**Kick-off: benchtop PCR analyzer for one film pouch**

Hospital and clinic laboratories want a respiratory or blood panel answered in about an hour, by staff who aren't specialists. We'll build them a multiplex PCR analyzer that processes one sealed pouch at a time under a separate computer. Plan for 1,500 a year.

**The pouch is given** (20 g). A rigid fitment, 120 x 10 x 25 mm, has twelve 6 mm reservoirs at 9 mm pitch. Under it hangs a double film, 0.1 mm thick. Positions in mm, along from reservoir 1 and down from the fold, which lies 3 below the reservoirs' axis:
- lysis blister: 2 along, 12 to 52 down
- 13 mm blisters: (26,18), (36,28), (46,18), (56,28), (66,18)
- 102 wells in a 24 mm circle: (95,27)
- channels to shut: (4.5,8.5), (26,8.5), (46,8.5), (66,8.5), (16,18), (36,18), (46,28), (56,18), (66,28), (76,18)

**What a run needs**
- Each reservoir emptied by at least 7 N over 11 mm
- The fill channel closed for good between reservoirs, with their outlets left open
- Liquid moved between blisters, with ten places shut off
- Beads in the lysis blister beaten at 30,000 strokes a minute or more
- Magnetic beads held in the second round blister
- The third and fourth blisters, and the wells, cycled between 60 and 95 °C
- Wells lit at 470 nm and read at 530 nm

**Limits**
- 280 mm wide, 440 deep and 190 high when shut; it must open under a shelf 300 mm above the bench
- 10 kg, so that one person can carry it
- 90 to 264 V through an IEC C14 inlet, 220 W at most; Ethernet
- Rooms of 15 to 30 °C; IEC 61010-1
- After a power cut the pouch comes out by hand
- A spill or rinse of 15 ml must reach something that the user empties without tools

We're a small laboratory instrument maker. Our machining centres have three axes, and one bench team assembles by hand, so units must be built and tested separately.

The designer's answer:

## What the pouch asks for

The work is many small pushes on one sheet of film: 12 reservoirs, 10 shut-off points, 6 blisters, the wells, a magnet, a sealer and a clamp. That makes 32 actuators. Some shut-offs lie only 9.5 mm from the middle of a blister.

The largest loads come from pressing on areas. At 1.4 bar the lysis bladder pushes with 473 mm² x 0.14 = 66 N, and the one over the wells with 445 x 0.14 = 62 N. Twelve plungers together push the fitment with 12 x 11.3 = 136 N as they enter, and 12 x 8.2 = 98 N at full stroke.

## Choices that set the layout

| Question | Chosen | Alternative | Why it loses |
|---|---|---|---|
| Film's attitude | Upright, loaded from above | Lying flat | From clamp cylinder to fans the stack is 174 mm; on a floor at 16 mm it reaches 190 before it has a lid |
| Muscle | Air, with springs for return | Small geared motors on screws | Screws hold when power fails and trap the pouch; a blister also needs a soft face |
| Camera's side | Through the clear bladder | Through the heated side | The copper that heats the wells covers all of them |
| Clamp's bore | 40 mm | 32 mm | 6.1 N m about the heels, against 8.1 needed |

The film hangs between a fixed support, which carries heat, magnet and beater, and a movable one with bladders and shut-off pistons. The heated copper never moves, so its leads and heat sink don't either.

## Holding the film shut

The movable support closes by 4 mm on two guide rods, until rails and heels meet the fixed support. This leaves 1 mm between bladder plate and anvil. The cylinder gives 440 N at 3.5 bar, less 25 for its spring and 10 for drag: 405 N. It acts 24.5 mm above the heels, so it holds 9.9 N m.

Ten shut-offs at about 10 N and one large bladder ask for 8.1 N m. All bladders with all shut-offs would ask for more than 13 and open the film gap. The control must therefore keep every step under 9.9 N m; with all ten points shut, both large bladders would already ask for 10.8, and one of them with the seal band for 10.9.

## Pushing liquid

Plungers and shut-offs have 8 mm bores. A plunger's air gives 17.6 N; its spring takes 7.4 at full stroke and its seal 2.0, which leaves 8.2 N. The rod starts 1 mm behind the fitment and travels 14, so it enters by 13 mm.

A fence on the fixed support takes this push. It bears below the reservoirs' axis, so the fitment tends to tip. A bar under the lid lies 0.5 mm above it and keeps it down.

The blister bladders are silicone hats with a 0.5 mm skin. A roll round the crown unrolls and lays the skin on the anvil from the middle outward. The wells' bladder is flat and clear.

Two 11 mm pistons push the seal band with 43 N. It has thirteen hot pads; at each reservoir's outlet bar and band stand back 1 mm over 6 mm, so the outlet stays open.

## Beating through a slot

A 47.6 mm steel bar on a small motor reaches 0.8 mm past the anvil's face through a 6 mm slot. Each turn gives two strokes: 2 x 16,500 = 33,000 a minute. At 6 mN m the motor can give 19 mJ to each. The bar turns in a covered pocket whose floor falls toward the slot, so leaked liquid runs out.

## Heating two places without heating the rest

Two Peltier modules drive copper spreaders, each through its own window in an insulating face plate. The spreader at the wells weighs about 47 g, so 35 K takes 47 x 0.385 x 35 = 630 J, or about 11 s at the module's 60 W. Disc springs clamp each module with 480 N, which is 1.2 MPa on the smaller one.

Both share one finned sink of an estimated 0.55 K/W. At 108 W without pause it would rise by 59 K, so average current has to stay well below the peak.

## Pieces and how they're made

| Pieces | Material | Process | What that asks of the shape |
|---|---|---|---|
| Cover, nose panel, trays, deck | PC-ABS V0 | Injection moulding | Draft, and slides for vents and windows; the rim's screw lugs are bonded in, since the walls lean over them |
| Spill drawer | PP | Injection moulding | 1° of draft |
| Supports, cradle, piston blocks, manifolds, lid | 6061 | Milling | Piston bores from one side in one set-up; most edge holes in a jig |
| Side frames | 6061, 8 mm | Laser, then jig | Flat, and the same on both sides |
| Chassis, shelf | 5052 | Laser | Flat sheet with tapped holes |
| Rear panel | Galvanised steel | Laser and bend | One bend |
| 24 pistons | Brass | Turning | One chucking |
| 7 bladders | Silicone | Compression moulding | Parted behind the flange |
| Spreaders | Copper | Milling | Two sides, and one hole in an edge |
| Face plate | Phenolic laminate | Milling | From 3 mm sheet |
| Sink, backing bar, fitment guides | 6063 | Extrusion | Constant section |

At 1,500 a year moulds suit the shell. The blocks stay milled, because their reamed bores lie as little as 1 mm apart.

## Air, power and leads

Bought in are the compressor, 0.15 l tank, water trap, 32 valves, clamp cylinder, motor, Peltiers, fans, camera and a 24 V, 250 W supply. Three equal manifolds have thirteen stations each; seven stations are blanked. Orifices of 0.1 and 0.2 mm in the outlets set the speeds.

Hoses to the movable support rise in free loops that take its 4 mm. In the loom, thermistor leads run in lanes 12 mm from the Peltiers' leads. An open lid cuts beater and seal heater; it must cut the valves' 24 V too, which the circuit doesn't do yet.

## Where a spill goes

The cradle's bed is a basin with a drain. The drain, the film gap and the beater's pocket empty onto a sloping tray that roofs the bladder valves' board. A spout leads from it to a drawer, which pulls out at the right.

Liquid on the deck's lower front misses all this: it leaves by the catch's opening, 39 mm ahead of the tray. That opening needs a gutter to the drawer.

## Building and servicing

1. Build the thermal stages, beater, pinch unit, plungers and manifolds on the bench, and test each there.
2. Fix them to the side frames, then join up and leak-test the actuators' hoses while the core is open above and below.
3. Add deck and lid, set the core on the chassis, add the controller, and test.
4. Screw the chassis into the tray, lower the hood, and slide in the drawer.

For service the hood lifts off after four rear screws and five from below. Once the chassis is out of the tray, on six screws, and the core's plugs and three air lines are off, the core comes off on four from below, with its actuator hoses still on.

## Check against the brief

| Target | Verdict |
|---|---|
| 280 x 440 x 190 mm | Met: 254 x 393, and under 165 high |
| Opens under 300 mm | Met: 259 |
| 10 kg | Not shown: 9 kg is specified, and the pieces' masses have still to be added up |
| 7 N over 11 mm | Met at 3.5 bar: 8.2 N at full stroke, 13 mm. For 7 N there the control must hold at least (7 + 7.4 + 2.0) N / 50.3 mm², or 3.3 bar |
| Fill channel closed, outlets open | To be tested |
| Liquid moved, ten points shut | Actuators provided; sealing to be tested |
| 30,000 strokes a minute | 33,000 by the motor's speed; to be tested on a full pouch |
| Beads held | To be tested; the magnet ends 0.7 mm behind the anvil's face |
| 60 to 95 °C, about an hour, rooms to 30 °C | To be tested; the sink limits the pace, so average current and cycle time must be worked out first, and the outermost wells are pressed least |
| 470 and 530 nm, all wells | To be tested: the filters are there and the camera's view is clear, but the blue light must spread from a 15 mm hole to all the wells |
| 90 to 264 V, C14, Ethernet | Met: the supply takes 90 to 264 V, and the rear has a C14 inlet and an RJ45 jack |
| 220 W | Met by sums while cycling: about 160 W of loads, which allows for a supply only 73% efficient. When the compressor starts at 3 A, 160 - 26 + 72 = 206 W would need one 94% efficient, so the control must switch the Peltiers off for that moment, which leaves 206 - 108 = 98 W. This costs some cycling time; the peak is still to be tested |
| Pouch out after a power cut | Met: valves vent, springs return (4.1 N against 0.7 of vented drag at a plunger, 25 against 3 at the shut clamp), and the latch works by hand |
| 15 ml spill | Room met only with an empty drawer, which holds 20 ml to the brim; missed once condensate takes more than 5 ml, so the computer must ask the user to empty it before every run. What lands on the deck's lower front doesn't get there until the catch's opening has its gutter; that the rest does is to be tested |
| IEC 61010-1 | To be tested |
| 1,500 a year, units tested separately | Separate tests: met by the order above. The number isn't shown: machining and bench hours for each analyzer must be worked out |

One weak spot stays open. Pistons and clamp have no position sensors, so pressure is the only feedback, and it's measured in the manifolds' galleries, where a stuck piston may not show. The clamp needs an end switch, and which pistons need one too must be settled before release. I accept that the hood's lower screws are reached only from underneath.

Two others are left to the controls. With live valves and the lid open, a plunger could still push with about 11 N, and the clamp with 405. The lid switch must therefore cut the valves' 24 V too, so that they vent; a lid opened in mid-run costs the pouch. How long the actuators take to vent through their orifices is still to be tested. The drawer also takes condensate and has no level sensor. The computer must therefore ask the user to empty it before every run; that one run's condensate stays under 5 ml is still to be checked.

The valves' cut-off, the request to empty the drawer and the Peltiers' pause are circuit and software, and none of them is in the model yet. All three must be added and tried before release.

design.py (build123d, millimetres) builds the pieces and their assembly, and ends with product, the parts list, where each made piece names the folder of its shop programs. Its other words: bodies: what moves as one, the first standing still; joins: how the copies of a body hold; joints: a tree, each at 0 in the pose drawn; stops: copies that meet at the end of a range; followers: pushed along until they touch; springs: their two ends; cables: drawn only; order: each copy with the way it comes from, and how far; show: about six seconds of the product at work; yearly: how many are made in a year; spec: the ratings, loads, sizes and flows of such a product; drives: what moves each axis; tools: tool points with their payload. Part 1 of 5:

FILE: design.py
import math
from collections import namedtuple
from functools import cache

from build123d import *

# x runs along the slot, y from the nose to the rear, z up from the bench.

# ---------------------------------------------------------------- housing
WALL = 3
FOOT_H = 3
RIM_Z = 26  # the cover's lower edge
TOP_Z = 150  # the flat of the grey panel and the shut lid
REAR_Y, REAR_LEAN = 385, 1  # the rear wall at the rim, and its draft
SEAM = 0.3
# Control polygons of the cover: the side view on the centre line (y, z), and the plan of one side at two heights (x, y).
BAND = [(0, 15), (1, 50), (5, 88), (13, 119), (42, 139), (100, 150), (200, 160), (300, 164), (362, 165)]
BAND_REAR = [165, 146, 105, 60, 15]
BAND_HALF, BAND_SWEEP, BAND_CROWN = 135, 17, (9, 3)  # at the edge the front lies further back, and the top lower (nose, rear)
SIDE = {15: [(96, -8), (111, 18), (121, 60), (128, 150), (129, 270), (124, 400)],
        175: [(90, -8), (104, 18), (112, 60), (118, 150), (119, 270), (115, 400)]}
CHEEK_R = 6
# The channel between the cheeks: its flank (x, z) at the nose and at the rear, and its floor (y, z).
CHANNEL = {-20: [(59, 10), (61, 55), (67, 98), (79, 125), (93, 142), (98, 156), (99, 195)],
           390: [(59, 10), (61, 55), (72, 98), (87, 125), (99, 142), (101, 156), (103, 195)]}
LEDGE_Z = 128
CHANNEL_FLOOR = [(22, 10), (27, 100), (42, LEDGE_Z), (318, LEDGE_Z), (380, 190)]
# The grey panel: its plan at three heights (x, y), and its top (y, z).
NOSE = {15: [(28, 1), (66, 5), (96, 28), (110, 80), (118, 160), (122, 345)],
        95: [(27, 6), (61, 9), (88, 28), (101, 80), (110, 160), (117, 345)],
        160: [(25, 20), (55, 21), (74, 34), (85, 80), (95, 160), (110, 345)]}
BROW = [(-5, 107), (12, 125), (35, 142), (62, TOP_Z), (90, TOP_Z), (120, TOP_Z), (170, TOP_Z), (210, TOP_Z), (260, 149), (360, 142)]
CREASE_R = 4
PANEL_END = 333
OPENING = [(78, 65, 24), (86, 135, 400), (86, 200, 3)]  # corners (x, y, radius) of the lid's opening
OPENING_BOW = 1
BUTTON_Y, NOTCH_Y, NOTCH_R = 54, 53.6, 9.4
FINDER_Y, FINDER_T, FINDER_Z, FINDER_PLAY = (53, 59), 2, 131, 0.15  # two ribs under the panel take the deck's tab between them and centre the hood on the core
STATUS_Z, STATUS_W, STATUS_H, STATUS_Y = 111, 24, 6, 13.2  # the window is of frosted smoked acrylic, and spreads the light to all sides; y is its back
PIPE_W, PIPE_T, PIPE_GAP = (6, 20), 5, 2  # a clear pipe leads the lamp's light to it: widths at lamp and window, and the gap to the board
VENT = [(30, 34), (102, 34), (109, 105), (43, 105)]  # corners (y, z) of a vent's frame
VENT_SLOTS, VENT_PITCH, VENT_W, VENT_MARGIN, VENT_R = 7, 8.5, 3, 6, 7
REAR_WINDOW = (176, 133)  # width and top; it is open down through the rim, so the hood lifts off over the fan and the mains inlet
REAR_SCREWS, REAR_SUNK = [(s * 100, z) for s in (-1, 1) for z in (36, 122)], 0.3
RIM_SCREWS = [(-85, 14.5), (85, 14.5), (-120, 192), (120, 192)]
# Each screw bears through a flanged steel sleeve on its insert, so its preload stays in metal and the tray lies under a wide flange
LIMITER_D, LIMITER_BORE, LIMITER_FLANGE = 4.2, 3.2, (8, 0.8)
RIM_HOLE = LIMITER_D + 1  # in the tray, wide enough for the hood to find its place on the core
# The walls lean in over these screws, so a boss would be an undercut: each has a block, turned to its wall and bonded between two ribs
RIM_LUG, LUG_TURNS, LUG_DRAFT, LUG_RIB = (12, 7, 7), (-9, 9, -90, 90), 0.5, (2, 90)
NOSE_SCREW = (0, 10)
PANEL_SCREWS = [(s * x, y) for s in (-1, 1) for x, y in ((52, 50), (66, 262))]
BOSS_D, INSERT_D, INSERT_L = 8, 4, 4  # brass heat-set inserts M3
TRAY = [(0, 7, 600), (55, 9, 500), (97, 16, 7), (113, 52, 110), (121, 170, 900), (122, 270, 1500), (118, REAR_Y, 6)]  # under its lip
TRAY_TUCK, TRAY_LIP, TRAY_WALL = 3, 3.5, 2.5  # how far the wall draws in toward the floor, and the lip stands out
SCALLOP_W = 10
FEET, FOOT_D = [(s * x, y) for s in (-1, 1) for x, y in ((82, 48), (96, 355))], 20
# Spills, rinses and condensate end in a drawer of 20 ml under the chassis, which pulls out at the right, below the cover's overhang
DRAWER = [(32, 100, 3), (114.2, 100, 1.5), (118.2, 160, 1.5), (32, 160, 3)]  # corners (x, y, radius) of its floor; the front follows the wall
DRAWER_Z, DRAWER_H, DRAWER_WALL, DRAWER_PLAY, DRAWER_TRAVEL = FOOT_H + TRAY_WALL, 5.5, 1.2, 0.4, 90
DRAWER_PULL, DRAWER_GUIDE = (122, 30), (1.5, 3, 108)  # the lip's reach and width; the guide rib's thickness, height and end
DRAWER_PAD = (70, 78, 1.5)  # sponge under the chassis that presses on the rim: from x, to x, free thickness
WELLS = [(s * x, y) for s in (-1, 1) for x, y in ((92, 84), (101, 215), (102, 332))]  # sunk screws into the chassis

# ---------------------------------------------------------------- standards
UP, DOWN, FRONT, BACK, LEFT, RIGHT = (0, 0, 1), (0, 0, -1), (0, -1, 0), (0, 1, 0), (-1, 0, 0), (1, 0, 0)
SIDES = (-1, 1)
CLEAR = {2: 2.4, 2.5: 2.9, 3: 3.4, 4: 4.5, 5: 5.5}  # ISO 273 medium
PITCH = {2: 0.4, 2.5: 0.45, 3: 0.5, 4: 0.7, 5: 0.8, 8: 1.25}  # ISO 261 coarse
CSK = 2.24  # ISO 10642 head, in diameters
TIGHT, SLIP, SHAFT_TIGHT = -0.02, 0.02, -0.03  # reamed holes for ISO 2338 m6 pins, and for a pressed h6 shaft

# ---------------------------------------------------------------- loading well, lid and latch
DECK_Z, DECK_T, DECK_STEP, DECK_RIM_Z, STEP_Y = 138.5, 2, 2, 144.5, 84
DECK_BLEND, STEP_ROUND = 2, 1.5  # from the floor up into the rim, and over the step's edge
SLOT_Y, SLOT_HALF, NOTCH_HALF, SKIRT_Z = 137, 69.5, 75, 123
SKIRT = [(SLOT_Y - 0.3, SKIRT_Z), (SLOT_Y + 1.3, SKIRT_Z), (SLOT_Y, DECK_Z), (SLOT_Y - 2.2, DECK_Z - 0.5)]
RAMP_Z, RAMP_T = 128, 2  # a ramp under each notch leads the fitment's flange in
DECK_BOSS = 3.5
DECK_SEATS = [(s * x, y, z - DECK_BOSS) for s in SIDES for x, y, z in ((55, 72, DECK_Z - DECK_STEP), (78, 171, DECK_Z))]
HINGE_Y, HINGE_Z, HINGE_D, EAR_R = 183, 141, 4, 5.5
LID_OPEN, LID_MORE = 90, 10.7
LID_T, LID_TAIL, LID_EDGE_R, LID_GAP, LID_FRONT_GAP = 7, 10.5, 2, 1, 1.6
LID_UNDER = TOP_Z - LID_T - HINGE_Z  # the lid's inner face above the hinge
KNUCKLE_X, KNUCKLE_R, KNUCKLE_CHAMFER = (56, 68), 5, 2.5
LID_GROOVE, LID_REBATE = 3.2, (68, 92, 2.5)  # rebate: from x, from y, depth
LID_LAND = (60, 169, 4)  # the rebates turn in round the rear corners of the land between them: to x, from y, radius
LABEL, LABEL_T = (57.5, 88, 139), 0.3  # half width, from y, to y
BAR_HALF, BAR_SCREW_X, BAR_SCREW_Y = 58, 25, 156
BAR = [(141, 0), (147, -13.5), (166, -13.5), (167, 0)]  # (y, below the lid's inner face)
CATCH_Y, CATCH_T, CATCH_HALF, CATCH_L, CATCH_Z, CATCH_R = 71, 2, 10, 16, 127.5, 3
CATCH_WINDOW, CATCH_SCREWS = (6, 130.6, 135), [(-5, 81), (5, 81)]
BUSH_D, BUSH_FLANGE_D, BUSH_SPIGOT = 6, 9, (6.8, 0.6)
WAVE_D, WAVE_T = (8.7, 7), 1  # a single-turn wave spring at its working height
COIL_R, COIL_WIRE, COIL_PITCH, COIL_TURNS, COIL_LEG = 3, 1.3, 1.4, 15.25, 12
HOOK_R, HOOK_L, HOOK_HOLE = 2, 6, (1.5, 6)  # the spring's other leg is bent down into a hole of the rod plate
COIL_X, COIL_FREE = (-53.5, 32), 11  # degrees of preload with the lid upright; shut, the pair gives 350 N mm against 230 of weight and 50 of friction
LID_MAGNET, LID_MAGNET_SIZE, REED = (-45, 95), (10, 3), (-45, 128)  # under the label (x, y), and its switch (x, z)
BUTTON_D, BUTTON_TOP, BUTTON_TRAVEL = 13, 153.5, 4
RING_D, RING_Z, RING_H, TAB_W = 16.6, DECK_Z - DECK_STEP - DECK_T, 9.5, 22
PIVOT, LATCH_T, ARM_Z = (73, 117), 6, 125  # the latch turns under the catch, so a pull on the lid can't open it
LATCH = [(77, 113, 3), (77, 121, 3), (69.8, 124, 1.6), (69.8, 131.2, 1.6), (73, 131.2, 0), (73, 131.8, 0), (70, 134, 0), (66.3, 134, 0.5),
         (66.3, ARM_Z, 1.6), (51, ARM_Z, 0.5), (51, 121, 0.5), (65, 121, 3), (69, 113, 3)]
FORK_Y, FORK_HALF, FORK_EAR, FORK_EAR_T, FORK_FLOOR, FORK_SCREW_X = (46, 78), 11, 20, 4, 3, 15.5
LATCH_SPRING_Y, LATCH_SEAT = 56, 1.5
LAMP_BOARD, LAMP_SCREWS = (15, 108, 132), [(-7.2, 120), (7.2, 120)]  # half width, from z, to z

# ---------------------------------------------------------------- the pouch that the core is built round
FILM_Y, FILM_T = 141, 0.1  # the face of the fixed support, and both films together
FIT_Z, FIT_HALF, FIT_T, FIT_PITCH = 124, 60, 10, 9
RESERVOIRS = [(k - 5.5) * FIT_PITCH for k in range(12)]
FOLD_Z = FIT_Z - 3
station = lambda along, down: (RESERVOIRS[0] + along, FOLD_Z - down)
BLISTERS = [station(*p) for p in ((26, 18), (36, 28), (46, 18), (56, 28), (66, 18))]
LYSIS = [station(*p) for p in ((-6.5, 12), (10.5, 12), (10.5, 27), (7.5, 52), (-3.5, 52))]
LYSIS_PORT, ARRAY = station(2, 29), station(95, 27)
INLETS = [station(along, 8.5) for along in (4.5, 26, 46, 66)]
CHANNELS = [station(*p) for p in ((16, 18), (36, 18), (46, 28), (56, 18), (66, 28), (76, 18))]
PINCHES = INLETS + CHANNELS
CAPTURE = BLISTERS[1]

# ---------------------------------------------------------------- the core
CORE_HALF, CORE_Z, FRAME_T = 74, 50, 8
FRAME_MID = CORE_HALF + FRAME_T / 2
# Two dowels a side locate fixed support, cradle and plunger block on the frames, within 0.06 degrees: the seal bar lies within 0.1 of its place.
DOWEL_D, DOWEL_SEAT = 3, 6
CHASSIS_Z, CHASSIS_T = 12, 4
FLOOR_Z = CHASSIS_Z + CHASSIS_T
# fixed support
FIXED_T, FIXED_TOP = 10, 114
FIXED_BACK = FILM_Y + FIXED_T
FENCE_HALF, FENCE_TOP, FENCE_T, FENCE_RAMP = 58, 123.6, 3, 2.6  # the fitment slides down its ramp, and bears on it while the plungers push
FIXED_SCREW_Y, FIXED_SCREW_Z, FIXED_DOWEL_Z = FILM_Y + 6.5, (70, 104), (64.5, 97)
FACE, FACE_T = (-38, 68.5, 70), 3  # insulating face plate: from x, to x, from z
FACE_SCREWS, FACE_GAP = [(-30, 86), (22, 76), (64, 76), (64, 110)], 0.3  # its gap round each stage
PELTIERS, PELTIER_T = [((8, 98), 20), (ARRAY, 25)], 4.5  # middle and width, of the first PCR and of the array; with a graphite foil on each face
STAGE_1_W, STAGE_2_W, SPREADER_T = 14, 26, 7  # the faces over two blisters and over the array
PADS = [(-2, 18, 85.5, 108), (31.5, 59.5, 80, 108)]  # the spreaders' backs: from x, to x, from z, to z
# Two screws draw each spreader to the sink over disc springs: 480 N, or 1.2 and 0.8 MPa on the modules.
STAGE_SCREWS = [[(x + s * dx, z + s * dz) for s in SIDES] for ((x, z), _), (dx, dz) in zip(PELTIERS, ((12, -7), (15, 0)))]
STAGE_EAR, DISC_SPRING = 6, (6, 3.2, 0.65)
WIRE_WAYS = [(3, PADS[0][2]), (43, PADS[1][2])]  # grooves for the leads, up to the lower edge of each spreader
WIRE_WAY_W, WIRE_WAY_DEPTH = 10, 6
PROBE_X, CUTOUT_X, CUTOUT_Y, CUTOUT = 3.2, -1.7, FILM_Y + 5.4, (6.2, 2.5, 5.8)  # thermistor and thermal fuse, from the middle of a groove
# The sink stands off the support on insulating washers. Its fins lie level, so the air leaves at both ends and not against the cradle: 0.057 m2, about 0.55 K/W.
SINK_X, SINK_GAP, SINK_BASE, FIN_H, FIN_T, FIN_COUNT = (-7, 73), 1, 6, 34, 1.1, 10
SINK_Y = FIXED_BACK + SINK_GAP
PELTIER_SEAT = FILM_Y + SPREADER_T + PELTIER_T - SINK_Y
FAN_W, FAN_T, FAN_HOLES, FAN_Z = 40, 20, 32, 86
FIN_PITCH = FAN_HOLES / 7
FINS = [FAN_Z - FAN_HOLES / 2 + (k - 0.5) * FIN_PITCH for k in range(FIN_COUNT)]
SINK_SCREWS = [(x, FINS[k] + FIN_PITCH / 2) for x, k in ((24, 7), (13, 1), (53, 1))]
FANS = [(SINK_X[0] + (k + 0.5) * FAN_W, FAN_Z) for k in range(2)]
FAN_SCREWS = [(x + s * FAN_HOLES / 2, z + s * FAN_HOLES / 2) for x, z in FANS for s in SIDES]
FAN_Y = SINK_Y + SINK_BASE + FIN_H
# The drip tray roofs the whole valve board. Film gap, beater pocket and the cradle's drain empty onto it; it falls forward to a gutter, and that to a spout over the drawer.
DRIP_Y, DRIP_HALF, DRIP_WALL, DRIP_BOSS = (114, 166), 73, 1.2, (8, 3.2)
DRIP_Z, DRIP_FALL = 45.4, 3  # its underside at the front, and degrees of fall
DRIP_RIM = [(FIXED_BACK + 1, CORE_Z - 0.3), (FIXED_BACK + 4, CORE_Z + 2)]  # (y, z): under the supports, and higher behind them
GUTTER_W, GUTTER_Z = 10.5, (44, 37.8)  # its underside at the ends and at the spout
SPOUT, SPOUT_D, SPOUT_Z, SPOUT_HOLE = (45, DRIP_Y[0] + GUTTER_W / 2), 8.5, FLOOR_Z + 0.5, 14
DRIP_SCREWS = [(s * 30, FILM_Y + FIXED_T / 2) for s in SIDES]
POUCH_SENSOR = (-20, 76)
# bead beater
BEATER = (LYSIS_PORT[0], FIXED_BACK + 13, 84)
BEATER_R, BEATER_W, BEATER_T, BEATER_SLOT = 23.8, 8, 4, (6, 60, 104.5)  # slot: width, and the heights of its centres
MOTOR_D, MOTOR_L, MOTOR_SHAFT, MOTOR_HOLES, MOTOR_BOSS = 24.4, 31, 2, 17, (6.5, 2)
# The bar turns in a pocket of the motor's mount, under a cover; the pocket's only mouth is the slot, to which its floor falls.
MOUNT_X, MOUNT_T, MOUNT_L, MOUNT_SCREW, MOUNT_BACK = -61, 8, 17, 12, FIXED_BACK - BEATER[1]
MOUNT = [(MOUNT_BACK, -31), (-1, -31, 10), (27, -16, 20), (27, 22.5, 4), (4, 26.5, 20), (MOUNT_BACK, 26.5)]  # corners (y, z, radius) about the shaft
POCKET_R, POCKET_FALL, SHAFT_HOLE = BEATER_R + 1, 4, MOTOR_SHAFT + 0.6
BEATER_COVER_T, BEATER_COVER_SCREWS = 2, [(-8, -28.2), (22.5, 18.5)]
# magnet
MAGNET_STROKE, MAGNET_L, SLEEVE_D, SLEEVE_L, SLEEVE_SPIGOT = 10, 10, 11, 20, 9
MAGNET_SKIN, MAGNET_GAP = 0.6, 0.1  # the face plate stays shut over the magnet, as the capture blister's anvil
MAGNET_Y, MAGNET_BACK = FIXED_BACK + SLEEVE_L, FILM_Y + MAGNET_SKIN + MAGNET_GAP + MAGNET_STROKE + MAGNET_L
# movable support
CLAMP_STROKE = 4
PLATE_T, PLATE_HALF = 2, 68.7
MOVE_Y = FILM_Y - CLAMP_STROKE - 1 - PLATE_T  # its face under the bladder plate
MOVE_T, MOVE_TOP, MOVE_WAIST, RAIL_X, RAIL_Z = 13, 120, 64, 69, (68, 112)
MOVE_BACK = MOVE_Y - MOVE_T
HEEL = (62, 69, CORE_Z, CORE_Z + 3)  # stops under the guide rods, about which the cylinder holds the top shut
CUSHION_Z, CUSHION_T = (115, 118.5), 1  # the sealer presses the film on it
GUIDE_RODS, ROD_D, ROD_L = [(s * 67, 58) for s in SIDES], 6, 80
GUIDE_SEAT, GUIDE_PLAY = 8, 0.06  # an H7 seat, in which a polymer bush closes to D11 on its h6 shaft
TONGUES, TONGUE_W, TONGUE_Z, SEAT_TOP = [x for x, _ in (CHANNELS[0], CHANNELS[1], CHANNELS[3])], 6, 106.5, 112.5  # metal between the upper bladders, for the plate's inner screws
PLATE_SCREWS = [(-63, 112), (-63, 92), (-63, 72), (-27, 79), (-9, 81), (14, 79), (29, 75), (34.5, 112), (63, 111), (61, 73), *((x, 109.3) for x in TONGUES)]
SEAT = [(-58.5, 65.5), (-36.5, 65.5), (-36.5, 84.5), (28, 84.5), (34, 77), (56, 77), (62.5, 84), (62.5, 104), (54, 110.5), (41, 110.5), (35, 107.5), (29, 107.5), (29, SEAT_TOP),
        *((x + s * TONGUE_W / 2, z) for x in TONGUES[::-1] for s, z in ((1, SEAT_TOP), (1, TONGUE_Z), (-1, TONGUE_Z), (-1, SEAT_TOP))), (-58.5, SEAT_TOP)]
BLADE_POCKET = 2.6
SEAT_DEPTH, FLANGE_T, CROWN_H, SKIN_T, BULGE = 1, 1.4, 2, 0.5, 2
# The bladders are of Shore 30 A. Round the crown of those that empty a blister stands a roll, flush with the plate: it unrolls and lays the skin on the anvil from the middle outward.
ROLL_H, ROLL_W, ROLL_R, ARRAY_SKIN_T = 1, 1.5, 0.7, 0.6
BEAD_W, BEAD_H, BEAD_GRIP = 1.5, 1.2, 0.1  # a bladder's bead is stretched over a spigot of its own, and the plate squeezes its rim from 2.6 to 2.2
BLADDER_D, ARRAY_BLADDER_D, GLASS_D, VIEW_D = 12, 25, 26, 24.1
ARRAY_PORT_Y = MOVE_Y - 4
PINCH_STROKE, PINCH_BORE, PISTON_HEAD, PINCH_STEM, PINCH_SEAT, PINCH_POCKET = 3, 8, 5, 4.5, 7, 6.8
PINCH_REACH = 2  # the tips meet the fixed support here; the rest of the stroke is in hand
# The pistons' O-rings float, with silicone grease: 0.3 larger than the bore, free of the groove's floor, and pressed to its front wall by the air.
CORD, GROOVE_W, RING_OVER, GLAND = 1.5, 1.8, 0.3, 1.65
LEAD_IN = (0.35, 30)  # at the mouth of each cylinder: width and angle
PINCH_T, PINCH_OUTLINE = 11, (-58, 34, 84)
PINCH_Y = MOVE_BACK - PINCH_STROKE - PISTON_HEAD  # the pistons' backs
PINCH_L = FILM_Y - CLAMP_STROKE - PINCH_REACH - PINCH_Y
PINCH_SCREWS, PINCH_DOWELS = [(-54, 102), (-28, 89), (6.5, 115), (26, 89)], [(-54, 115), (27, 115)]
PINCH_DOWEL_L, PINCH_DOWEL_SEAT = 20, 5  # they enter the block before the springs and stems enter the support
BLADE_L, BLADE_W, BLADE_T, BLADE_PIN, BLADE_SOCKET = 15, 4, 3, 2, 2
# cross plate, clamp cylinder and optics
CROSS_Y, CROSS_T, CROSS_TOP, CROSS_SCREW_Z = 76, 8, 108, (72, 88)
CROSS_FRONT = CROSS_Y - CROSS_T
RAM, RAM_W, RAM_L, RAM_HOLES, RAM_ROD = (0, 76), 52, 30, 40, 12
RAM_SCREWS = [(RAM[0] + a * RAM_HOLES / 2, RAM[1] + b * RAM_HOLES / 2) for a in SIDES for b in SIDES]
MIRROR_Y, OPTICS_HALF, OPTICS_Z, OPTICS_BACK = 93, 15, 54, 109
MIRROR = (28, 38, 1)
# A tube on the movable support slides in the housing's snout, and a cover closes the room over the mirror: no room light or dust gets in.
SNOUT_D, SNOUT_BORE, SNOUT_END, TUBE_D, TUBE_WALL, TUBE_FRONT = 28, 25, 115, 24, 1, 107
HOOD_T, HOOD_GAP, HOOD_TOP, HOOD_LOW, HOOD_SCREWS = 1, 0.1, 15.8, -22, [(s * 11, -18.5) for s in SIDES]  # about the mirror's middle
HOOD_NOTCH = (13, 5, 13)  # in its left leg, clear of the last pinch barb: from y, from z, to z
CROSS_EAR = (28, 60)
OPTICS_SCREWS, OPTICS_DOWELS = ([(ARRAY[0] + s * 12, z) for s in SIDES] for z in (66, 71))
CAMERA_SCREWS = [(s * 13, s * 13) for s in SIDES]
EMITTER_SCREWS = [(ARRAY[0] + s * 13, ARRAY[1]) for s in SIDES]
FILTER_T, EXCITER_D, BARRIER_D, BARRIER_DEPTH = 2, 18, 25, 18
# cradle, plunger block and seal bar
CRADLE_Y, CRADLE_Z = (152, 176), (111, 121.5)
CRADLE_SCREWS, CRADLE_DOWELS = ([(sum(CRADLE_Y) / 2 + s * dy, 114.3) for s in SIDES] for dy in (3.5, 8.7))
# A sponge gasket at each end, squeezed from 1.5 to 1, makes the bed a basin; a groove joins its hollows, and a tube drains it between beater and heat sink.
GASKET_T, GASKET_BELOW, BED_GROOVE = 1.5, 0.2, (54, 7, 116)  # groove: half length, width and floor
DRAIN, DRAIN_D, DRAIN_WALL, DRAIN_SEAT, DRAIN_Z = (RESERVOIRS[2], 158.5), 8, 1, 3, 53
BED_Z, BED_HALF = FIT_Z - FIT_T / 2, FIT_HALF + 0.8  # on the bed the fitment's bores line up with the rods, and the backing bar is 0.5 above it
SCALLOP_D, SCALLOP_DEPTH, ROD_WAY = 8, 1.2, (4.4, 1.9)  # ways for the seal rods: width, floor under their axis
GUIDE_Y, GUIDE_TOP, GUIDE_R, GUIDE_SCREWS = (150, 172), DECK_Z + 1.5, 4, [(157.5, 127), (164.5, 127)]
BLOCK_Y, BLOCK_L, BLOCK_Z, BORE_DEPTH = HINGE_Y, 36, (110, 129), 30
BLOCK_SCREWS, BLOCK_DOWELS = ([(BLOCK_Y + BLOCK_L / 2 + s * dy, 126.3) for s in SIDES] for dy in (7, 13.5))
ROD_PLATE_T, ROD_PLATE_TOP, ROD_PLATE_CHAMFER, ROD_PLATE_SCREWS = 6, 135, 1.5, [(s * x, 114.5) for s in SIDES for x in (18, 54)]
ROD_PLATE_DOWELS, ROD_PLATE_DOWEL_L, ROD_PLATE_DOWEL_SEAT = [(s * 36, 114.5) for s in SIDES], 12, 6
PLUNGER_BORE, PLUNGER_STROKE, PUSH_D, PUSH_SEAT = 8, 14, 3, 8
SEAL_RODS, SEAL_BORE, SEAL_STROKE, SEAL_ROD_L = [(s * 64, 118.3) for s in SIDES], 11, 3, 50
SEAL_Y, SEAL_T, SEAL_Z = FILM_Y + 1.7, 5, (114.6, 119.6)
STRIP_Z, STRIP_T = (115, 118), 0.5
SEAL_GAP, SEAL_RELIEF = 6, 1  # bar and band stand back at each reservoir's outlet, which stays open; the thirteen pads weld the fill channel shut between them
STRAP_Z, REAR_STRAP_Z = 45.5, 105  # the edges of the frames from which the manifolds hang
FRAME_FEET = (81, 213)
FRAME = [(60, STRAP_Z, 1), (73, STRAP_Z, 1.5), (73, FLOOR_Z, 1), (89, FLOOR_Z, 1), (89, STRAP_Z, 6), (204, STRAP_Z, 8), (204, FLOOR_Z, 1), (222, FLOOR_Z, 1),
         (222, REAR_STRAP_Z, 6), (268, REAR_STRAP_Z, 1), (268, 114, 3), (236, 124, 8), (222, 124, 2), (222, 131, 4),
         (HINGE_Y + EAR_R, 131, 1), (HINGE_Y + EAR_R, HINGE_Z + EAR_R, 5.4), (HINGE_Y - EAR_R, HINGE_Z + EAR_R, 5.4), (HINGE_Y - EAR_R, DECK_Z - DECK_BOSS, 1),
         (150, DECK_Z - DECK_BOSS, 4), (150, 111, 4), (66, 100, 6), (66, 66, 10), (60, 58, 4)]
FRAME_WINDOWS = [(86, 136, 56, 94, 8), (154, 212, 58, 108, 8)]  # the rear one lets the sink's air out
LOOM_Z, SADDLE_Y, SADDLE = 118, 226, (28, 10, 6, 1)  # a saddle on each frame carries the loom: reach, height, width and wall

# ---------------------------------------------------------------- air, power and control
HIGH_BAR, LOW_BAR = 3.5, 1.4
ORIFICE, WIDE_ORIFICE = 0.1, 0.2  # in the valves' outlet barbs; they set the speeds
CHASSIS = [(84, 26, 6), (102, 66, 30), (110, 150, 30), (110, 376, 6)]
MANIFOLD_HALF, MANIFOLD_W, MANIFOLD_H, VALVE_H, TROUGH_HALF = 64, 28, 14, 12, 55
PORT_A, PORT_P, GALLERY_Z, OUTLET_Z, VALVE_PINS, VALVE_PIN_HOLE = 8, 18, 6.5, 7, (22, 24.5), 0.9
PILLAR_X, STRAP_Y, STRAP_W, STRAP_T, DRIVER_SCREW_Y, DRIVER_Y = 59.5, 5.5, 9, 3, 21, (11, 39)
MANIFOLD_TOP = MANIFOLD_H + VALVE_H
STATIONS = [(k - 6) * 8.4 for k in range(13)]
SHELF_Z, SHELF_T, POST_H = 73, 3, 57
SHELF_TOP = SHELF_Z + SHELF_T
SHELF = [(-42, 289), (108, 289), (108, 358), (-42, 358)]
POSTS = [(x, y) for x in (-34, 101) for y in (296, 350)]
# The manifolds hang from the core by their straps: plungers and magnet; pinches, clamp and sealer; bladders.
MANIFOLDS = [Pos(0, y, z - STRAP_T - MANIFOLD_TOP) * Rot(0, 0, turn) for y, z, turn in ((256, REAR_STRAP_Z, 0), (72, STRAP_Z, 180), (125, STRAP_Z, 0))]
IN_USE, WIDE = [range(13), range(12), range(2, 9)], [(), (0, 11), (2, 8)]  # stations with a valve, and those with the wide orifice: sealer, clamp, lysis and array
MAGNET_STATION = 4
TANK, TANK_D, TANK_L, TANK_SCREWS = (0, 188, FLOOR_Z + 23), 44, 116, [(-36, 215), (36, 215)]
# The air cools in the tank and leaves it from the floor, with its water, for a trap behind the right vent; the trap's float drains it into the drawer.
TANK_OUTLET_Z, TRAP, TRAP_W, TRAP_PORT_Z, TRAP_PITCH = -18.5, (100, 114), 20, 52, 5.5
TRAP_FOOT_T, TRAP_SCREWS, TRAP_HOLE = 2, [(-16, s * 7) for s in SIDES], 5
PUMP, PUMP_FEET, BOBBIN_H = (-76, 286), [(s * 24, t * 30) for s in SIDES for t in SIDES], 8
SUPPLY, SUPPLY_SIZE, SUPPLY_SCREWS = (49, 293), (86, 130, 43), [(s * 32, t * 45) for s in SIDES for t in SIDES]
BOARD_T, BOARD_CORNER, BOARD_Z, BOARD = 1.6, 2, 98, (-39, 108, 302, 378)
BOARD_SCREWS = [(x, y) for x in (-34, 103) for y in (307, 340)] + [(-8, 352), (80, 352)]
BACK_T, BACK_HALF, BACK_TOP, BACK_FOOT, BACK_SCREWS = 2, 106, 137, 20, [(x, 368) for x in (-95, 0, 95)]
EXHAUST, EXHAUST_W, EXHAUST_T, EXHAUST_HOLES = (-55, 100), 60, 10, 50  # on the rear wall, seen from behind
GROMMET, GROMMET_HOLE, FAN_LEAD_D = (EXHAUST[0] + EXHAUST_W / 2 + 10, 120), 12, 2.5  # for the fan's lead; the bare hole passes its plug
MAINS, MAINS_CUT, MAINS_EARS = (62, 97), (28, 48), 20  # IEC 60320 C14 with switch and fuses
JACK_X, JACK = -22, (16, 21, 13.5)  # RJ45
JACK_PEGS, JACK_PEG_HOLE = [(s * 5.72, -10.75) for s in (-1, 1)], 3.25  # from the middle of its mouth
JACK_TAGS, JACK_TAG_HOLE = [(s * 7.75, -13.8) for s in (-1, 1)], 1.63  # of its shield
EARTH_STUD, CLINCH_HOLE = (95, 50), 4.2  # for self-clinching nuts M3
VALVE_SOCKET, LAMP_SOCKET = (-37, 33.5), (-11, 112.5)
# Where the sockets stand on the controller board.
FRONT_ROW = {"pouch": -2.5, "first sensor": 7, "first fan": 16.5, "first peltier": 27, "array sensor": 38, "array fan": 47.5, "array peltier": 58, "sealer": 70, "blue led": 81, "camera": 91}
SOCKETS = {**{name: (x, BOARD[2] + 5.5) for name, x in FRONT_ROW.items()}, "valves 1": (-18, 309), "lamps": (-31, 321), "lid": (-19, 321), "valves 3": (-1, 319.5),
           "valves 2": (95, 321), "high": (-31, 331), "low": (-19, 331), "beater": (-8, 331), "pump": (2, 331), "supply": (92, 335), "exhaust": (55, 368)}


# ---------------------------------------------------------------- helpers
def moved_in(points, by):
    """A control polygon shifted to the right of its run."""
    normals = [Vector(b[1] - a[1], a[0] - b[0]).normalized() for a, b in zip(points, points[1:])]
    mitres = [(m + n) / (1 + m.dot(n)) for m, n in zip(normals[:1] + normals, normals + normals[-1:])]
    return [(p[0] + by * m.X, p[1] + by * m.Y) for p, m in zip(points, mitres)]


def curve(points):
    """The cubic B-spline of a control polygon."""
    spans = len(points) - 3
    return Edge.make_bspline(points, [0] * 3 + list(range(spans + 1)) + [spans] * 3, 3)


def closed(*runs):
    """A wire of curves (lists of control points) and corners, joined by straight lines."""
    edges, ends = [], [(r[0], r[-1]) if isinstance(r, list) else (r, r) for r in runs]
    for run, (_, end), (start, _) in zip(runs, ends, ends[1:] + ends[:1]):
        edges += [curve(run)] if isinstance(run, list) else []
        edges.append(Edge.make_line(end, start))
    return Wire(edges)


def slab(x0, x1, y0, y1, z0, z1):
    return Solid.make_box(x1 - x0, y1 - y0, z1 - z0, Plane((x0, y0, z0)))


def rod(d, start, way, length, taper=0):
    """A cylinder, or with taper (degrees) a cone that narrows along its way."""
    plane = Plane(start, z_dir=way)
    if taper:
        return Solid.make_cone(d / 2, d / 2 - length * math.tan(math.radians(taper)), length, plane)
    return Solid.make_cylinder(d / 2, length, plane)


def outline(corners, r=0):
    """A face from corners (u, v) or (u, v, radius)."""
    face = Face(Wire.make_polygon([c[:2] for c in corners]))
    for c in corners:
        if radius := (c[2] if len(c) > 2 else r):
            face = face.fillet_2d(radius, [face.vertices().sort_by_distance(c[:2])[0]])
    return face if face.normal_at().Z > 0 else -face


def oblong(u0, u1, v0, v1, r=0):
    return outline([(u0, v0), (u1, v0), (u1, v1), (u0, v1)], r)


def both_sides(half):
    """Corners of the right half, and their mirror images on the way back."""
    return list(half) + [(-c[0], *c[1:]) for c in reversed(half) if c[0]]


def obround(a, b, width):
    """A slot between the centres a and b."""
    a, b = Vector(*a), Vector(*b)
    along = (b - a).normalized() * width / 2
    side = Vector(-along.Y, along.X)
    return Face(Wire([Edge.make_line(a - side, b - side), Edge.make_three_point_arc(b - side, b + along, b + side),
                      Edge.make_line(b + side, a + side), Edge.make_three_point_arc(a + side, a - along, a - side)]))


def disc(d, at=(0, 0)):
    return Face(Wire.make_circle(d / 2, Plane((*at, 0))))


def grown(face, by):
    return Face(face.outer_wire().offset_2d(by)) if by else face


def prism(face, start, end, plane=Plane.XY):
    """A face of that plane, drawn out between two distances along its normal."""
    return Solid.extrude(face.moved(plane.offset(start).location), plane.z_dir * (end - start))


def turned(profile):
    """A solid about z from corners (diameter, z)."""
    return Solid.revolve(Face(Wire.make_polygon([(d / 2, 0, z) for d, z in profile])), 360, Axis.Z)


def hexagon(flats, z0, z1):
    return prism(outline([(flats / math.sqrt(3) * math.cos(k * math.pi / 3), flats / math.sqrt(3) * math.sin(k * math.pi / 3)) for k in range(6)]), z0, z1)


def facing(y):
    """Where a plate lies whose rear face is at y: its x and y are the product's x and z."""
    return Plane.XZ.offset(-y).location


def across(x):
    """Where a plate lies whose left face is at x: its x and y are the product's y and z."""
    return Plane.YZ.offset(x).location


def aim(at, way):
    """The place of a round piece whose z points that way."""
    return Plane(at, z_dir=way).location


# A hole: "drill", "flat" (flat-bottomed), "ream", "tap", "sink" (countersunk for that screw) or "cylinder" (reamed, with the lead-in for an O-ring).
# A blind tapped hole is drilled on to "deep"; in a reamed one, the drill's point ends there.
Bore = namedtuple("Bore", "kind d at way depth through deep", defaults=(False, 0))


def bore_room(hole):
    start = Vector(hole.at)
    if hole.kind == "sink":
        cone = rod(CSK * hole.d + 2, start - Vector(hole.way), hole.way, (CSK * hole.d - CLEAR[hole.d]) / 2 + 1, 45)
        return cone + rod(CLEAR[hole.d], start, hole.way, hole.depth)
    room = rod(hole.d, start, hole.way, hole.depth)
    if hole.kind == "cylinder":
        width, angle = LEAD_IN
        return room + rod(hole.d + 2 * width, start, hole.way, width / math.tan(math.radians(angle)), angle)
    if hole.kind == "ream" and hole.deep:
        return room + Solid.make_cone(hole.d / 2, 0, hole.deep - hole.depth, Plane(start + Vector(hole.way) * hole.depth, z_dir=hole.way))
    if hole.kind == "tap" and not hole.through:
        return room + rod(hole.d - PITCH[hole.d], start, hole.way, hole.deep or hole.depth + 3 * PITCH[hole.d])
    return room


def dowel_seat(at, way, fit=TIGHT):
    return Bore("ream", DOWEL_D + fit, at, way, DOWEL_SEAT + 1, deep=DOWEL_SEAT + 1 + 0.3 * DOWEL_D)


def drill(holes):
    """Takes the holes out of the part in hand."""
    if holes:
        add([bore_room(hole) for hole in holes], mode=Mode.SUBTRACT)


# ---------------------------------------------------------------- the skin
def rear_y(z):
    return REAR_Y - (z - RIM_Z) * math.tan(math.radians(REAR_LEAN))


REAR = Plane((0, rear_y(0), 0), x_dir=(-1, 0, 0), z_dir=(0, 1, math.tan(math.radians(REAR_LEAN))))  # the rear wall, seen from behind


def band_section(x, inset):
    edge = (x / BAND_HALF) ** 2
    drop = lambda y, z: edge * (z > 110) * (BAND_CROWN[0] + (BAND_CROWN[1] - BAND_CROWN[0]) * y / REAR_Y)
    points = [(y + BAND_SWEEP * edge * max(0, 1 - y / 100), z - drop(y, z)) for y, z in BAND]
    points += [(rear_y(z), z) for z in (z - drop(REAR_Y, z) for z in BAND_REAR)]
    return closed([(x, y, z) for y, z in moved_in(points, inset)])


def side_section(z, inset):
    right = [(x, y, z) for x, y in moved_in(SIDE[z], -inset)]
    return closed(right, [(-x, y, z) for x, y, z in reversed(right)])


@cache
def hull(inset):
    """The white body without its channel, or what lies an inset inside it."""
    band = Solid.make_loft([band_section(x, inset) for x in (-BAND_HALF, 0, BAND_HALF)])
    sides = Solid.make_loft([side_section(z, inset) for z in SIDE], ruled=True)
    body = (band & sides & slab(-200, 200, -50, 450, RIM_Z - 5, 200)).solid()
    return body.fillet(CHEEK_R - inset, [e for e in body.edges() if e.bounding_box().max.Z > RIM_Z])


@cache
def channel(grow):
    """The room between the cheeks."""
    flanks = [[(x, y, z) for x, z in moved_in(points, grow)] for y, points in CHANNEL.items()]
    walls = Solid.make_loft([closed(f, [(-x, y, z) for x, y, z in reversed(f)]) for f in flanks], ruled=True)
    floor = moved_in(CHANNEL_FLOOR, grow)
    return (walls & prism(outline([*floor, (-10, floor[-1][1]), (-10, floor[0][1])]), -130, 130, Plane.YZ)).solid()


@cache
def dome(inset):
    """The grey panel's body before it is trimmed to the channel."""
    plans = [[(x, y, z) for x, y in moved_in(both_sides(half[::-1]), inset)] for z, half in NOSE.items()]
    sides = Solid.make_loft([closed(plan) for plan in plans])
    brow = [(-130, y, z) for y, z in moved_in(BROW, inset)]
    top = Solid.extrude(Face(closed(brow, (-130, brow[-1][1], RIM_Z - 5), (-130, brow[0][1], RIM_Z - 5))), (260, 0, 0))
    body = (sides & top).solid()
    return body.fillet(max(CREASE_R - inset, 1), [e for e in body.edges() if e.bounding_box().min.Z > RIM_Z and e.bounding_box().min.Y < PANEL_END])


def opening(grow=0):
    return grown(outline(both_sides([(0, OPENING[0][1] - OPENING_BOW, 2000), *OPENING])), grow)


def vent_slots(side):
    (y0, z0), (y1, _), _, (y3, z1) = VENT
    lean = (y3 + VENT[2][0] - y0 - y1) / 2 / (z1 - z0)
    middles = [(y0 + y1) / 2 + (k - (VENT_SLOTS - 1) / 2) * VENT_PITCH for k in range(VENT_SLOTS)]
    slots = [obround((y + lean * VENT_MARGIN, z0 + VENT_MARGIN), (y + lean * (z1 - z0 - VENT_MARGIN), z1 - VENT_MARGIN), VENT_W) for y in middles]
    return [prism(s, side * 102, side * 130, Plane.YZ) for s in slots]


def vent_groove(side):
    frame = outline(VENT, VENT_R)
    return prism((frame - grown(frame, -1.2)).face(), side * 102, side * 130, Plane.YZ) - hull(0.7)


def rear_cutouts():
    w, top = REAR_WINDOW
    window = prism(oblong(-w / 2, w / 2, 0, top, 4), -WALL - 1, 5, REAR)
    head, cone = CSK * 3, (CSK * 3 - CLEAR[3]) / 2
    sink = turned([(0, 1), (head, 1), (head, -REAR_SUNK), (CLEAR[3], -REAR_SUNK - cone), (CLEAR[3], -WALL - 1), (0, -WALL - 1)])
    return [window, *(sink.moved(REAR.location * Pos(*p)) for p in REAR_SCREWS)]


def ledge_window():
    """Where the core and the deck stand up through the floor of the channel, and the light pipe passes over it."""
    return prism(outline(both_sides([(40, 30, 4), (40, 59, 3), (81, 59, 24), (90, 135, 0), (90, 226, 4), (56, 226, 3), (56, 255, 4)])), 90, 146)


LUG_PLACES = [Pos(*p, RIM_Z) * Rot(0, 0, turn) for p, turn in zip(RIM_SCREWS, LUG_TURNS)]


def make_lug():
    with BuildPart() as lug:
        with BuildSketch():
            RectangleRounded(*RIM_LUG[:2], 1)
        extrude(amount=RIM_LUG[2], taper=LUG_DRAFT)
        drill([Bore("drill", INSERT_D, (0, 0, 0), UP, RIM_LUG[2])])
    return lug.part


def lug_seat():
    """A flat pad between two ribs, which run up the wall and die out in it"""
    (width, depth, _), (rib, height) = RIM_LUG, LUG_RIB
    with BuildPart() as seat:
        extrude(oblong(-width / 2 - rib, width / 2 + rib, -depth - 2, 0), height, taper=-LUG_DRAFT)
        extrude(oblong(-width / 2 - 0.05, width / 2 + 0.05, -depth / 2, depth), height, taper=LUG_DRAFT, mode=Mode.SUBTRACT)
    return seat.part


def make_cover():
    with BuildPart() as cover:
        add(hull(0))
        add(channel(0), mode=Mode.SUBTRACT)
        room = hull(WALL) - channel(WALL)
        add(room, mode=Mode.SUBTRACT)
        add([lug_seat().moved(place) & hull(WALL / 2) for place in LUG_PLACES])
        # a shelf under the nose carries the middle boss
        add(prism(outline(both_sides([(0, 5), (30, 7), (61, 13), (61, 24)])), RIM_Z, RIM_Z + WALL))
        add(rod(BOSS_D, (*NOSE_SCREW, RIM_Z + 1), (0, 0, 1), 8, 1))
        split(bisect_by=Plane.XY.offset(RIM_Z), keep=Keep.TOP)
        add(rod(INSERT_D, (*NOSE_SCREW, RIM_Z), UP, 7), mode=Mode.SUBTRACT)
        add(ledge_window(), mode=Mode.SUBTRACT)
        add([rod(CLEAR[3], (*p, LEDGE_Z - 4), (0, 0, 1), 5) for p in PANEL_SCREWS], mode=Mode.SUBTRACT)
        for side in (-1, 1):
            add([*vent_slots(side), vent_groove(side)], mode=Mode.SUBTRACT)
        add(rear_cutouts(), mode=Mode.SUBTRACT)
    return cover.part


def status_hole(grow=0, start=0, end=16):
    half = (STATUS_W - STATUS_H) / 2
    return prism(obround((-half, STATUS_Z), (half, STATUS_Z), STATUS_H + 2 * grow), -start, -end, Plane.XZ)


def finder(side):
    """A rib with draft, whose lower end leads the deck's tab in."""
    x, (y0, y1) = TAB_W / 2 + FINDER_PLAY, FINDER_Y
    with BuildPart() as rib:
        extrude(oblong(*sorted((side * x, side * (x + FINDER_T))), y0, y1).moved(Pos(0, 0, FINDER_Z)), TOP_Z - FINDER_Z, taper=-0.5)
        chamfer(rib.faces().sort_by(Axis.Z)[0].edges().sort_by(lambda e: abs(e.center().X))[0], FINDER_T - 0.6)
    return rib.part & dome(WALL / 2)


def make_panel():
    with BuildPart() as panel:
        add(dome(0))
        add(dome(WALL), mode=Mode.SUBTRACT)
        add(channel(-SEAM) & slab(-130, 130, -10, PANEL_END, RIM_Z, 200), mode=Mode.INTERSECT)
        add([rod(BOSS_D - 1, (*p, LEDGE_Z), UP, 25, -0.6) & dome(WALL / 2) for p in PANEL_SCREWS])
        add([rod(INSERT_D, (*p, LEDGE_Z), UP, INSERT_L + 0.5) for p in PANEL_SCREWS], mode=Mode.SUBTRACT)
        add([rod(INSERT_D - 0.2, (*p, LEDGE_Z), UP, 25, 0.6) & dome(WALL - 0.5) for p in PANEL_SCREWS], mode=Mode.SUBTRACT)
        add([finder(side) for side in SIDES])
        add([prism(opening(), 135, 160), prism(obround((0, NOTCH_Y), (0, NOTCH_Y + 20), 2 * NOTCH_R), 135, 160), status_hole()], mode=Mode.SUBTRACT)
    return panel.part


def tray_hull(inset):
    """The tray's body, or its room; the rear wall stands nearly upright, flush with the cover."""
    top = grown(outline(both_sides(TRAY)), -inset)
    floor = grown(outline(both_sides([*TRAY[:-1], (TRAY[-1][0], REAR_Y + TRAY_TUCK - 0.5, TRAY[-1][2])])), -inset - TRAY_TUCK)
    return Solid.make_loft([floor.outer_wire().moved(Pos(0, 0, FOOT_H + inset)), top.outer_wire().moved(Pos(0, 0, RIM_Z))], ruled=True)


def scallops(grow):
    """The hollows in the tray's wall in which the cover's screws go up."""
    rooms = []
    for x, y in [*RIM_SCREWS, NOSE_SCREW]:
        out = (math.copysign(12, x), 0) if y > 100 else (0, -12)
        ends = [obround((x, y), (x + out[0], y + out[1]), SCALLOP_W + 2 * grow + wider).outer_wire().moved(Pos(0, 0, z))
                for wider, z in ((1, FOOT_H - 1), (0, RIM_Z - TRAY_WALL + grow))]
        rooms.append(Solid.make_loft(ends, ruled=True))
    return rooms


def wells(grow):
    return [rod(9 + 2 * grow, (*p, FOOT_H - 1), UP, CHASSIS_Z - FOOT_H - TRAY_WALL + 1 + grow, 3) for p in WELLS]


def drawer_window():
    (_, y0, _), (x, _, _), (_, y1, _), _ = DRAWER
    return slab(x - 10, x + 60, y0 - DRAWER_PLAY, y1 + DRAWER_PLAY, DRAWER_Z, DRAWER_Z + DRAWER_H + DRAWER_PLAY)


def drawer_guide():
    """A rib on the floor along both sides of the drawer, and across its end as the stop."""
    ((x, y0, r), *_, (_, y1, _)), (thick, height, end) = DRAWER, DRAWER_GUIDE
    room = oblong(x, end + 10, y0 - DRAWER_PLAY, y1 + DRAWER_PLAY, r - 1).moved(Pos(0, 0, DRAWER_Z))
    with BuildPart() as guide:
        extrude(oblong(x - thick, end, y0 - DRAWER_PLAY - thick, y1 + DRAWER_PLAY + thick).moved(Pos(0, 0, DRAWER_Z)), height, taper=1)
        extrude(room, height, taper=-1, mode=Mode.SUBTRACT)
    return guide.part


def make_tray():
    with BuildPart() as tray:
        add(tray_hull(0))
        add(prism(grown(outline(both_sides(TRAY)), TRAY_LIP), RIM_Z - TRAY_WALL, RIM_Z) & slab(-130, 130, 0, REAR_Y - 3, 0, 30))
        add(tray_hull(TRAY_WALL).cut(*scallops(TRAY_WALL), *wells(TRAY_WALL)), mode=Mode.SUBTRACT)
        add([*scallops(0), *wells(0), drawer_window()], mode=Mode.SUBTRACT)
        add(drawer_guide())
        drill([Bore("drill", RIM_HOLE, (*p, RIM_Z), DOWN, WALL) for p in [*RIM_SCREWS, NOSE_SCREW]])
        drill([Bore("drill", CLEAR[4], (*p, CHASSIS_Z), DOWN, WALL) for p in WELLS])
    return tray.part


def drawer_outline(grow=0):
    return grown(outline(DRAWER), grow)


def make_drawer():
    """A pan with a lip at its rim, under which a fingertip pulls it."""
    (_, y0, _), (front, _, _), (_, y1, _), _ = DRAWER
    (reach, width), middle = DRAWER_PULL, (y0 + y1) / 2
    with BuildPart() as drawer:
        extrude(drawer_outline(), DRAWER_H, taper=-1)
        add(prism(oblong(front - 5, reach, middle - width / 2, middle + width / 2, 3), DRAWER_H - DRAWER_WALL, DRAWER_H))
        extrude(drawer_outline(-DRAWER_WALL).moved(Pos(0, 0, DRAWER_WALL)), DRAWER_H, taper=-1, mode=Mode.SUBTRACT)
    return drawer.part


def make_status_window():
    half = (STATUS_W - STATUS_H) / 2
    with BuildPart() as window:
        extrude(obround((-half, 0), (half, 0), STATUS_H - 0.1), WALL)
    return window.part


def make_light_pipe():
    """From the window's back toward the lamp; the laser leaves its edges polished."""
    with BuildPart() as pipe:
        extrude(outline(both_sides([(PIPE_W[1] / 2, 0), (PIPE_W[0] / 2, LAMP_Y - BOARD_T - PIPE_GAP - STATUS_Y)])), PIPE_T)
    return pipe.part


def deck_slot():
    """The pouch's slot with the notches for the fitment's flange, and the room of the hinge."""
    return outline(both_sides([(SLOT_HALF, SLOT_Y), (SLOT_HALF, FILM_Y), (NOTCH_HALF, FILM_Y), (NOTCH_HALF, GUIDE_Y[0] - 1), (SLOT_HALF, GUIDE_Y[0] - 1),
                               (SLOT_HALF, HINGE_Y - 7), (84, HINGE_Y - 7), (84, HINGE_Y + 7), (76, HINGE_Y + 7), (76, HINGE_Y + 14)]), 0.8)


def deck_step(grow):
    """The lower ground at the deck's front."""
    return grown(outline(both_sides([(76, 30, 1), (76, STEP_Y, 7)])), grow)

def ramp_face(side):
    """The slope of a notch's ramp, as two corners (x, z)."""
    return (side * NOTCH_HALF, DECK_Z), (side * SLOT_HALF, RAMP_Z)


def notch_ramp(side):
    ends = [oblong(*sorted((x, x + side * RAMP_T)), FILM_Y - wider, GUIDE_Y[0] - 1 + wider).outer_wire().moved(Pos(0, 0, z)) for (x, z), wider in zip(ramp_face(side), (0.4, 0.1))]
    return Solid.make_loft(ends, ruled=True)


DECK_HOLES = [Bore("sink", 3, (x, y, z + DECK_BOSS), DOWN, DECK_BOSS) for x, y, z in DECK_SEATS]


def deck_well():
    """The room inside the rim, blended into the floor and over the edge of the step."""
    with BuildPart() as well:
        extrude(opening(0.4).moved(Pos(0, 0, DECK_RIM_Z)), DECK_Z - DECK_RIM_Z, taper=0.9)
        fillet(well.faces().sort_by(Axis.Z)[0].edges(), DECK_BLEND)
    with BuildPart() as upper:
        extrude(opening(0.2).moved(Pos(0, 0, DECK_Z - DECK_STEP)), DECK_STEP + DECK_BLEND)
        add(prism(deck_step(STEP_ROUND), 0, TOP_Z), mode=Mode.INTERSECT)
        add(step_edge(), mode=Mode.SUBTRACT)
    return [well.part, upper.part]


def step_edge():
    with BuildPart() as ground:
        extrude(oblong(-100, 100, 0, 120).moved(Pos(0, 0, RING_Z)), DECK_Z - RING_Z)
        add(prism(deck_step(0), 0, TOP_Z), mode=Mode.SUBTRACT)
        fillet(ground.faces().sort_by(Axis.Z)[-1].inner_wires()[0].edges(), STEP_ROUND)
    return ground.part


def make_deck():
    floor, rim = DECK_Z - DECK_T, opening(0.3 + DECK_T)
    with BuildPart() as deck:
        extrude(rim.moved(Pos(0, 0, floor)), DECK_T)
        add(prism(rim, floor - DECK_STEP, DECK_Z) & prism(deck_step(DECK_T), 0, TOP_Z))
        extrude(rim.moved(Pos(0, 0, DECK_Z)), DECK_RIM_Z - DECK_Z, taper=1)
        add(deck_well(), mode=Mode.SUBTRACT)
        # the tab that holds the light ring, and gaps in the rim for it and for the hinge rod
        add(prism(obround((0, BUTTON_Y), (0, BUTTON_Y + 8), TAB_W), RING_Z, RING_Z + DECK_T))
        add([slab(-NOTCH_R - 2, NOTCH_R + 2, 55, 70, DECK_Z - DECK_STEP, TOP_Z), slab(-100, 100, HINGE_Y - 4, HINGE_Y + 4, DECK_Z, TOP_Z)], mode=Mode.SUBTRACT)
        # the skirt that leads the film down, with draft on both faces
        add(prism(outline(SKIRT), -SLOT_HALF + 2, SLOT_HALF - 2, Plane.YZ))
        add([rod(9, (x, y, z), UP, 2) for x, y, z in DECK_SEATS])
        add(prism(deck_slot(), floor, TOP_Z) - slab(-SLOT_HALF + 2, SLOT_HALF - 2, 0, SLOT_Y + 1.3, 0, TOP_Z), mode=Mode.SUBTRACT)
        add(prism(oblong(-SLOT_HALF + 1, SLOT_HALF - 1, SLOT_Y, SLOT_Y + 5), floor, TOP_Z), mode=Mode.SUBTRACT)
        add([prism(oblong(-12, 12, CATCH_Y - 3, CATCH_Y + 4, 1), 120, TOP_Z), rod(RING_D, (0, BUTTON_Y, 120), UP, 30)], mode=Mode.SUBTRACT)
        add([notch_ramp(side) for side in SIDES])
        drill(DECK_HOLES)
    return deck.part


# ---------------------------------------------------------------- lid, built shut about its hinge
def on_lid(y, z=0):
    """A point of the shut lid, with z counted from its inner face."""
    return y - HINGE_Y, LID_UNDER + z


LID_HOLES = [*(Bore("tap", 3, (s * BAR_SCREW_X, *on_lid(BAR_SCREW_Y)), UP, 4.8, deep=5.6) for s in SIDES),
             *(Bore("tap", 2.5, (x, *on_lid(y)), UP, 4.8, deep=5.6) for x, y in CATCH_SCREWS),
             *(Bore("ream", HINGE_D, (s * KNUCKLE_X[1], 0, 0), (-s, 0, 0), KNUCKLE_X[1] - KNUCKLE_X[0], True) for s in SIDES),
             Bore("flat", LID_MAGNET_SIZE[0] + 0.2, (LID_MAGNET[0], *on_lid(LID_MAGNET[1], LABEL_T)), UP, LID_MAGNET_SIZE[1]),
             Bore("tap", 3, (sum(KNUCKLE_X) / 2, 0, -KNUCKLE_R), UP, KNUCKLE_R - 0.8, deep=KNUCKLE_R)]
COIL_L = COIL_PITCH * COIL_TURNS


def lid_outline():
    (x0, y0, r0), (x1, y1, r1), _ = OPENING
    wing = HINGE_Y - EAR_R - 1
    half = [(0, y0 - OPENING_BOW + LID_FRONT_GAP, 2000), (x0 - LID_GAP, y0 + LID_FRONT_GAP, r0 - LID_GAP), (x1 - LID_GAP, y1, r1), (x1 - LID_GAP, wing, 3),
            (CORE_HALF - 0.5, wing, 3.5), (CORE_HALF - 0.5, HINGE_Y + LID_TAIL, 3)]
    return outline(both_sides([(x, y - HINGE_Y, r) for x, y, r in half]))


def make_lid(holes=LID_HOLES):
    r, c = KNUCKLE_R, KNUCKLE_CHAMFER
    knuckle = outline([(-r, LID_UNDER + 4), (-r, c - r), (c - r, -r), (r - c, -r), (r, c - r), (r, LID_UNDER + 4)])
    (rebate_x, rebate_y, rebate), (land_x, land_y, land_r) = LID_REBATE, LID_LAND
    rebated = [(rebate_x, rebate_y, 3.5), (100, rebate_y, 0), (100, HINGE_Y, 0), (KNUCKLE_X[1], HINGE_Y, 0), (KNUCKLE_X[1], HINGE_Y - r, 0), (land_x, HINGE_Y - r, 3.5),
               (land_x, land_y, 3.5), (rebate_x, land_y, land_r)]
    with BuildPart() as lid:
        extrude(lid_outline().moved(Pos(0, 0, LID_UNDER)), LID_T)
        fillet(lid.faces().sort_by(Axis.Z)[-1].edges(), LID_EDGE_R)
        # room for the rod, its springs and bushes
        for x0, x1 in ((-90, -KNUCKLE_X[1]), (-KNUCKLE_X[0], KNUCKLE_X[0]), (KNUCKLE_X[1], 90)):
            add(prism(oblong(x0, x1, -r, r, 2.1), 0, LID_UNDER + LID_GROOVE), mode=Mode.SUBTRACT)
        add([prism(obround((x + COIL_L, 0), (x + COIL_L, -COIL_LEG), 4.4), 0, COIL_R + COIL_WIRE / 2) for x in COIL_X], mode=Mode.SUBTRACT)
        add([prism(knuckle, s * KNUCKLE_X[0], s * KNUCKLE_X[1], Plane.YZ) for s in SIDES])
        for s in SIDES:
            add(prism(outline([(s * x, y - HINGE_Y, radius) for x, y, radius in rebated]), 0, LID_UNDER + rebate), mode=Mode.SUBTRACT)
        add(prism(label_outline(0.4), 0, LID_UNDER + LABEL_T), mode=Mode.SUBTRACT)
        drill(holes)
    return lid.part


def label_outline(grow=0):
    half, y0, y1 = LABEL
    return oblong(-half - grow, half + grow, y0 - HINGE_Y - grow, y1 - HINGE_Y + grow, 2 + grow)


def make_label():
    with BuildPart() as label:
        extrude(label_outline(), LABEL_T)
    return label.part


BAR_SEAT = 6  # metal under the screws' heads
BAR_HOLES = [h for s in SIDES for h in (Bore("flat", 6.5, (s * BAR_SCREW_X, BAR_SCREW_Y - HINGE_Y, BAR[1][1]), UP, -BAR[1][1] - BAR_SEAT),
                                        Bore("drill", CLEAR[3], (s * BAR_SCREW_X, BAR_SCREW_Y - HINGE_Y, -BAR_SEAT), UP, BAR_SEAT, True))]


def make_backing_bar(holes=BAR_HOLES):
    with BuildPart() as bar:
        add(prism(outline([(y - HINGE_Y, z) for y, z in BAR]), -BAR_HALF, BAR_HALF, Plane.YZ))
        drill(holes)
    return bar.part


CATCH_H = TOP_Z - LID_T - CATCH_Z
CATCH_HOLES = [Bore("sink", 2.5, (x, y - CATCH_Y, -CATCH_T), UP, CATCH_T, True) for x, y in CATCH_SCREWS]


def catch_window():
    half, z0, z1 = CATCH_WINDOW
    return oblong(-half, half, z0 - CATCH_Z - CATCH_H, z1 - CATCH_Z - CATCH_H, 1)
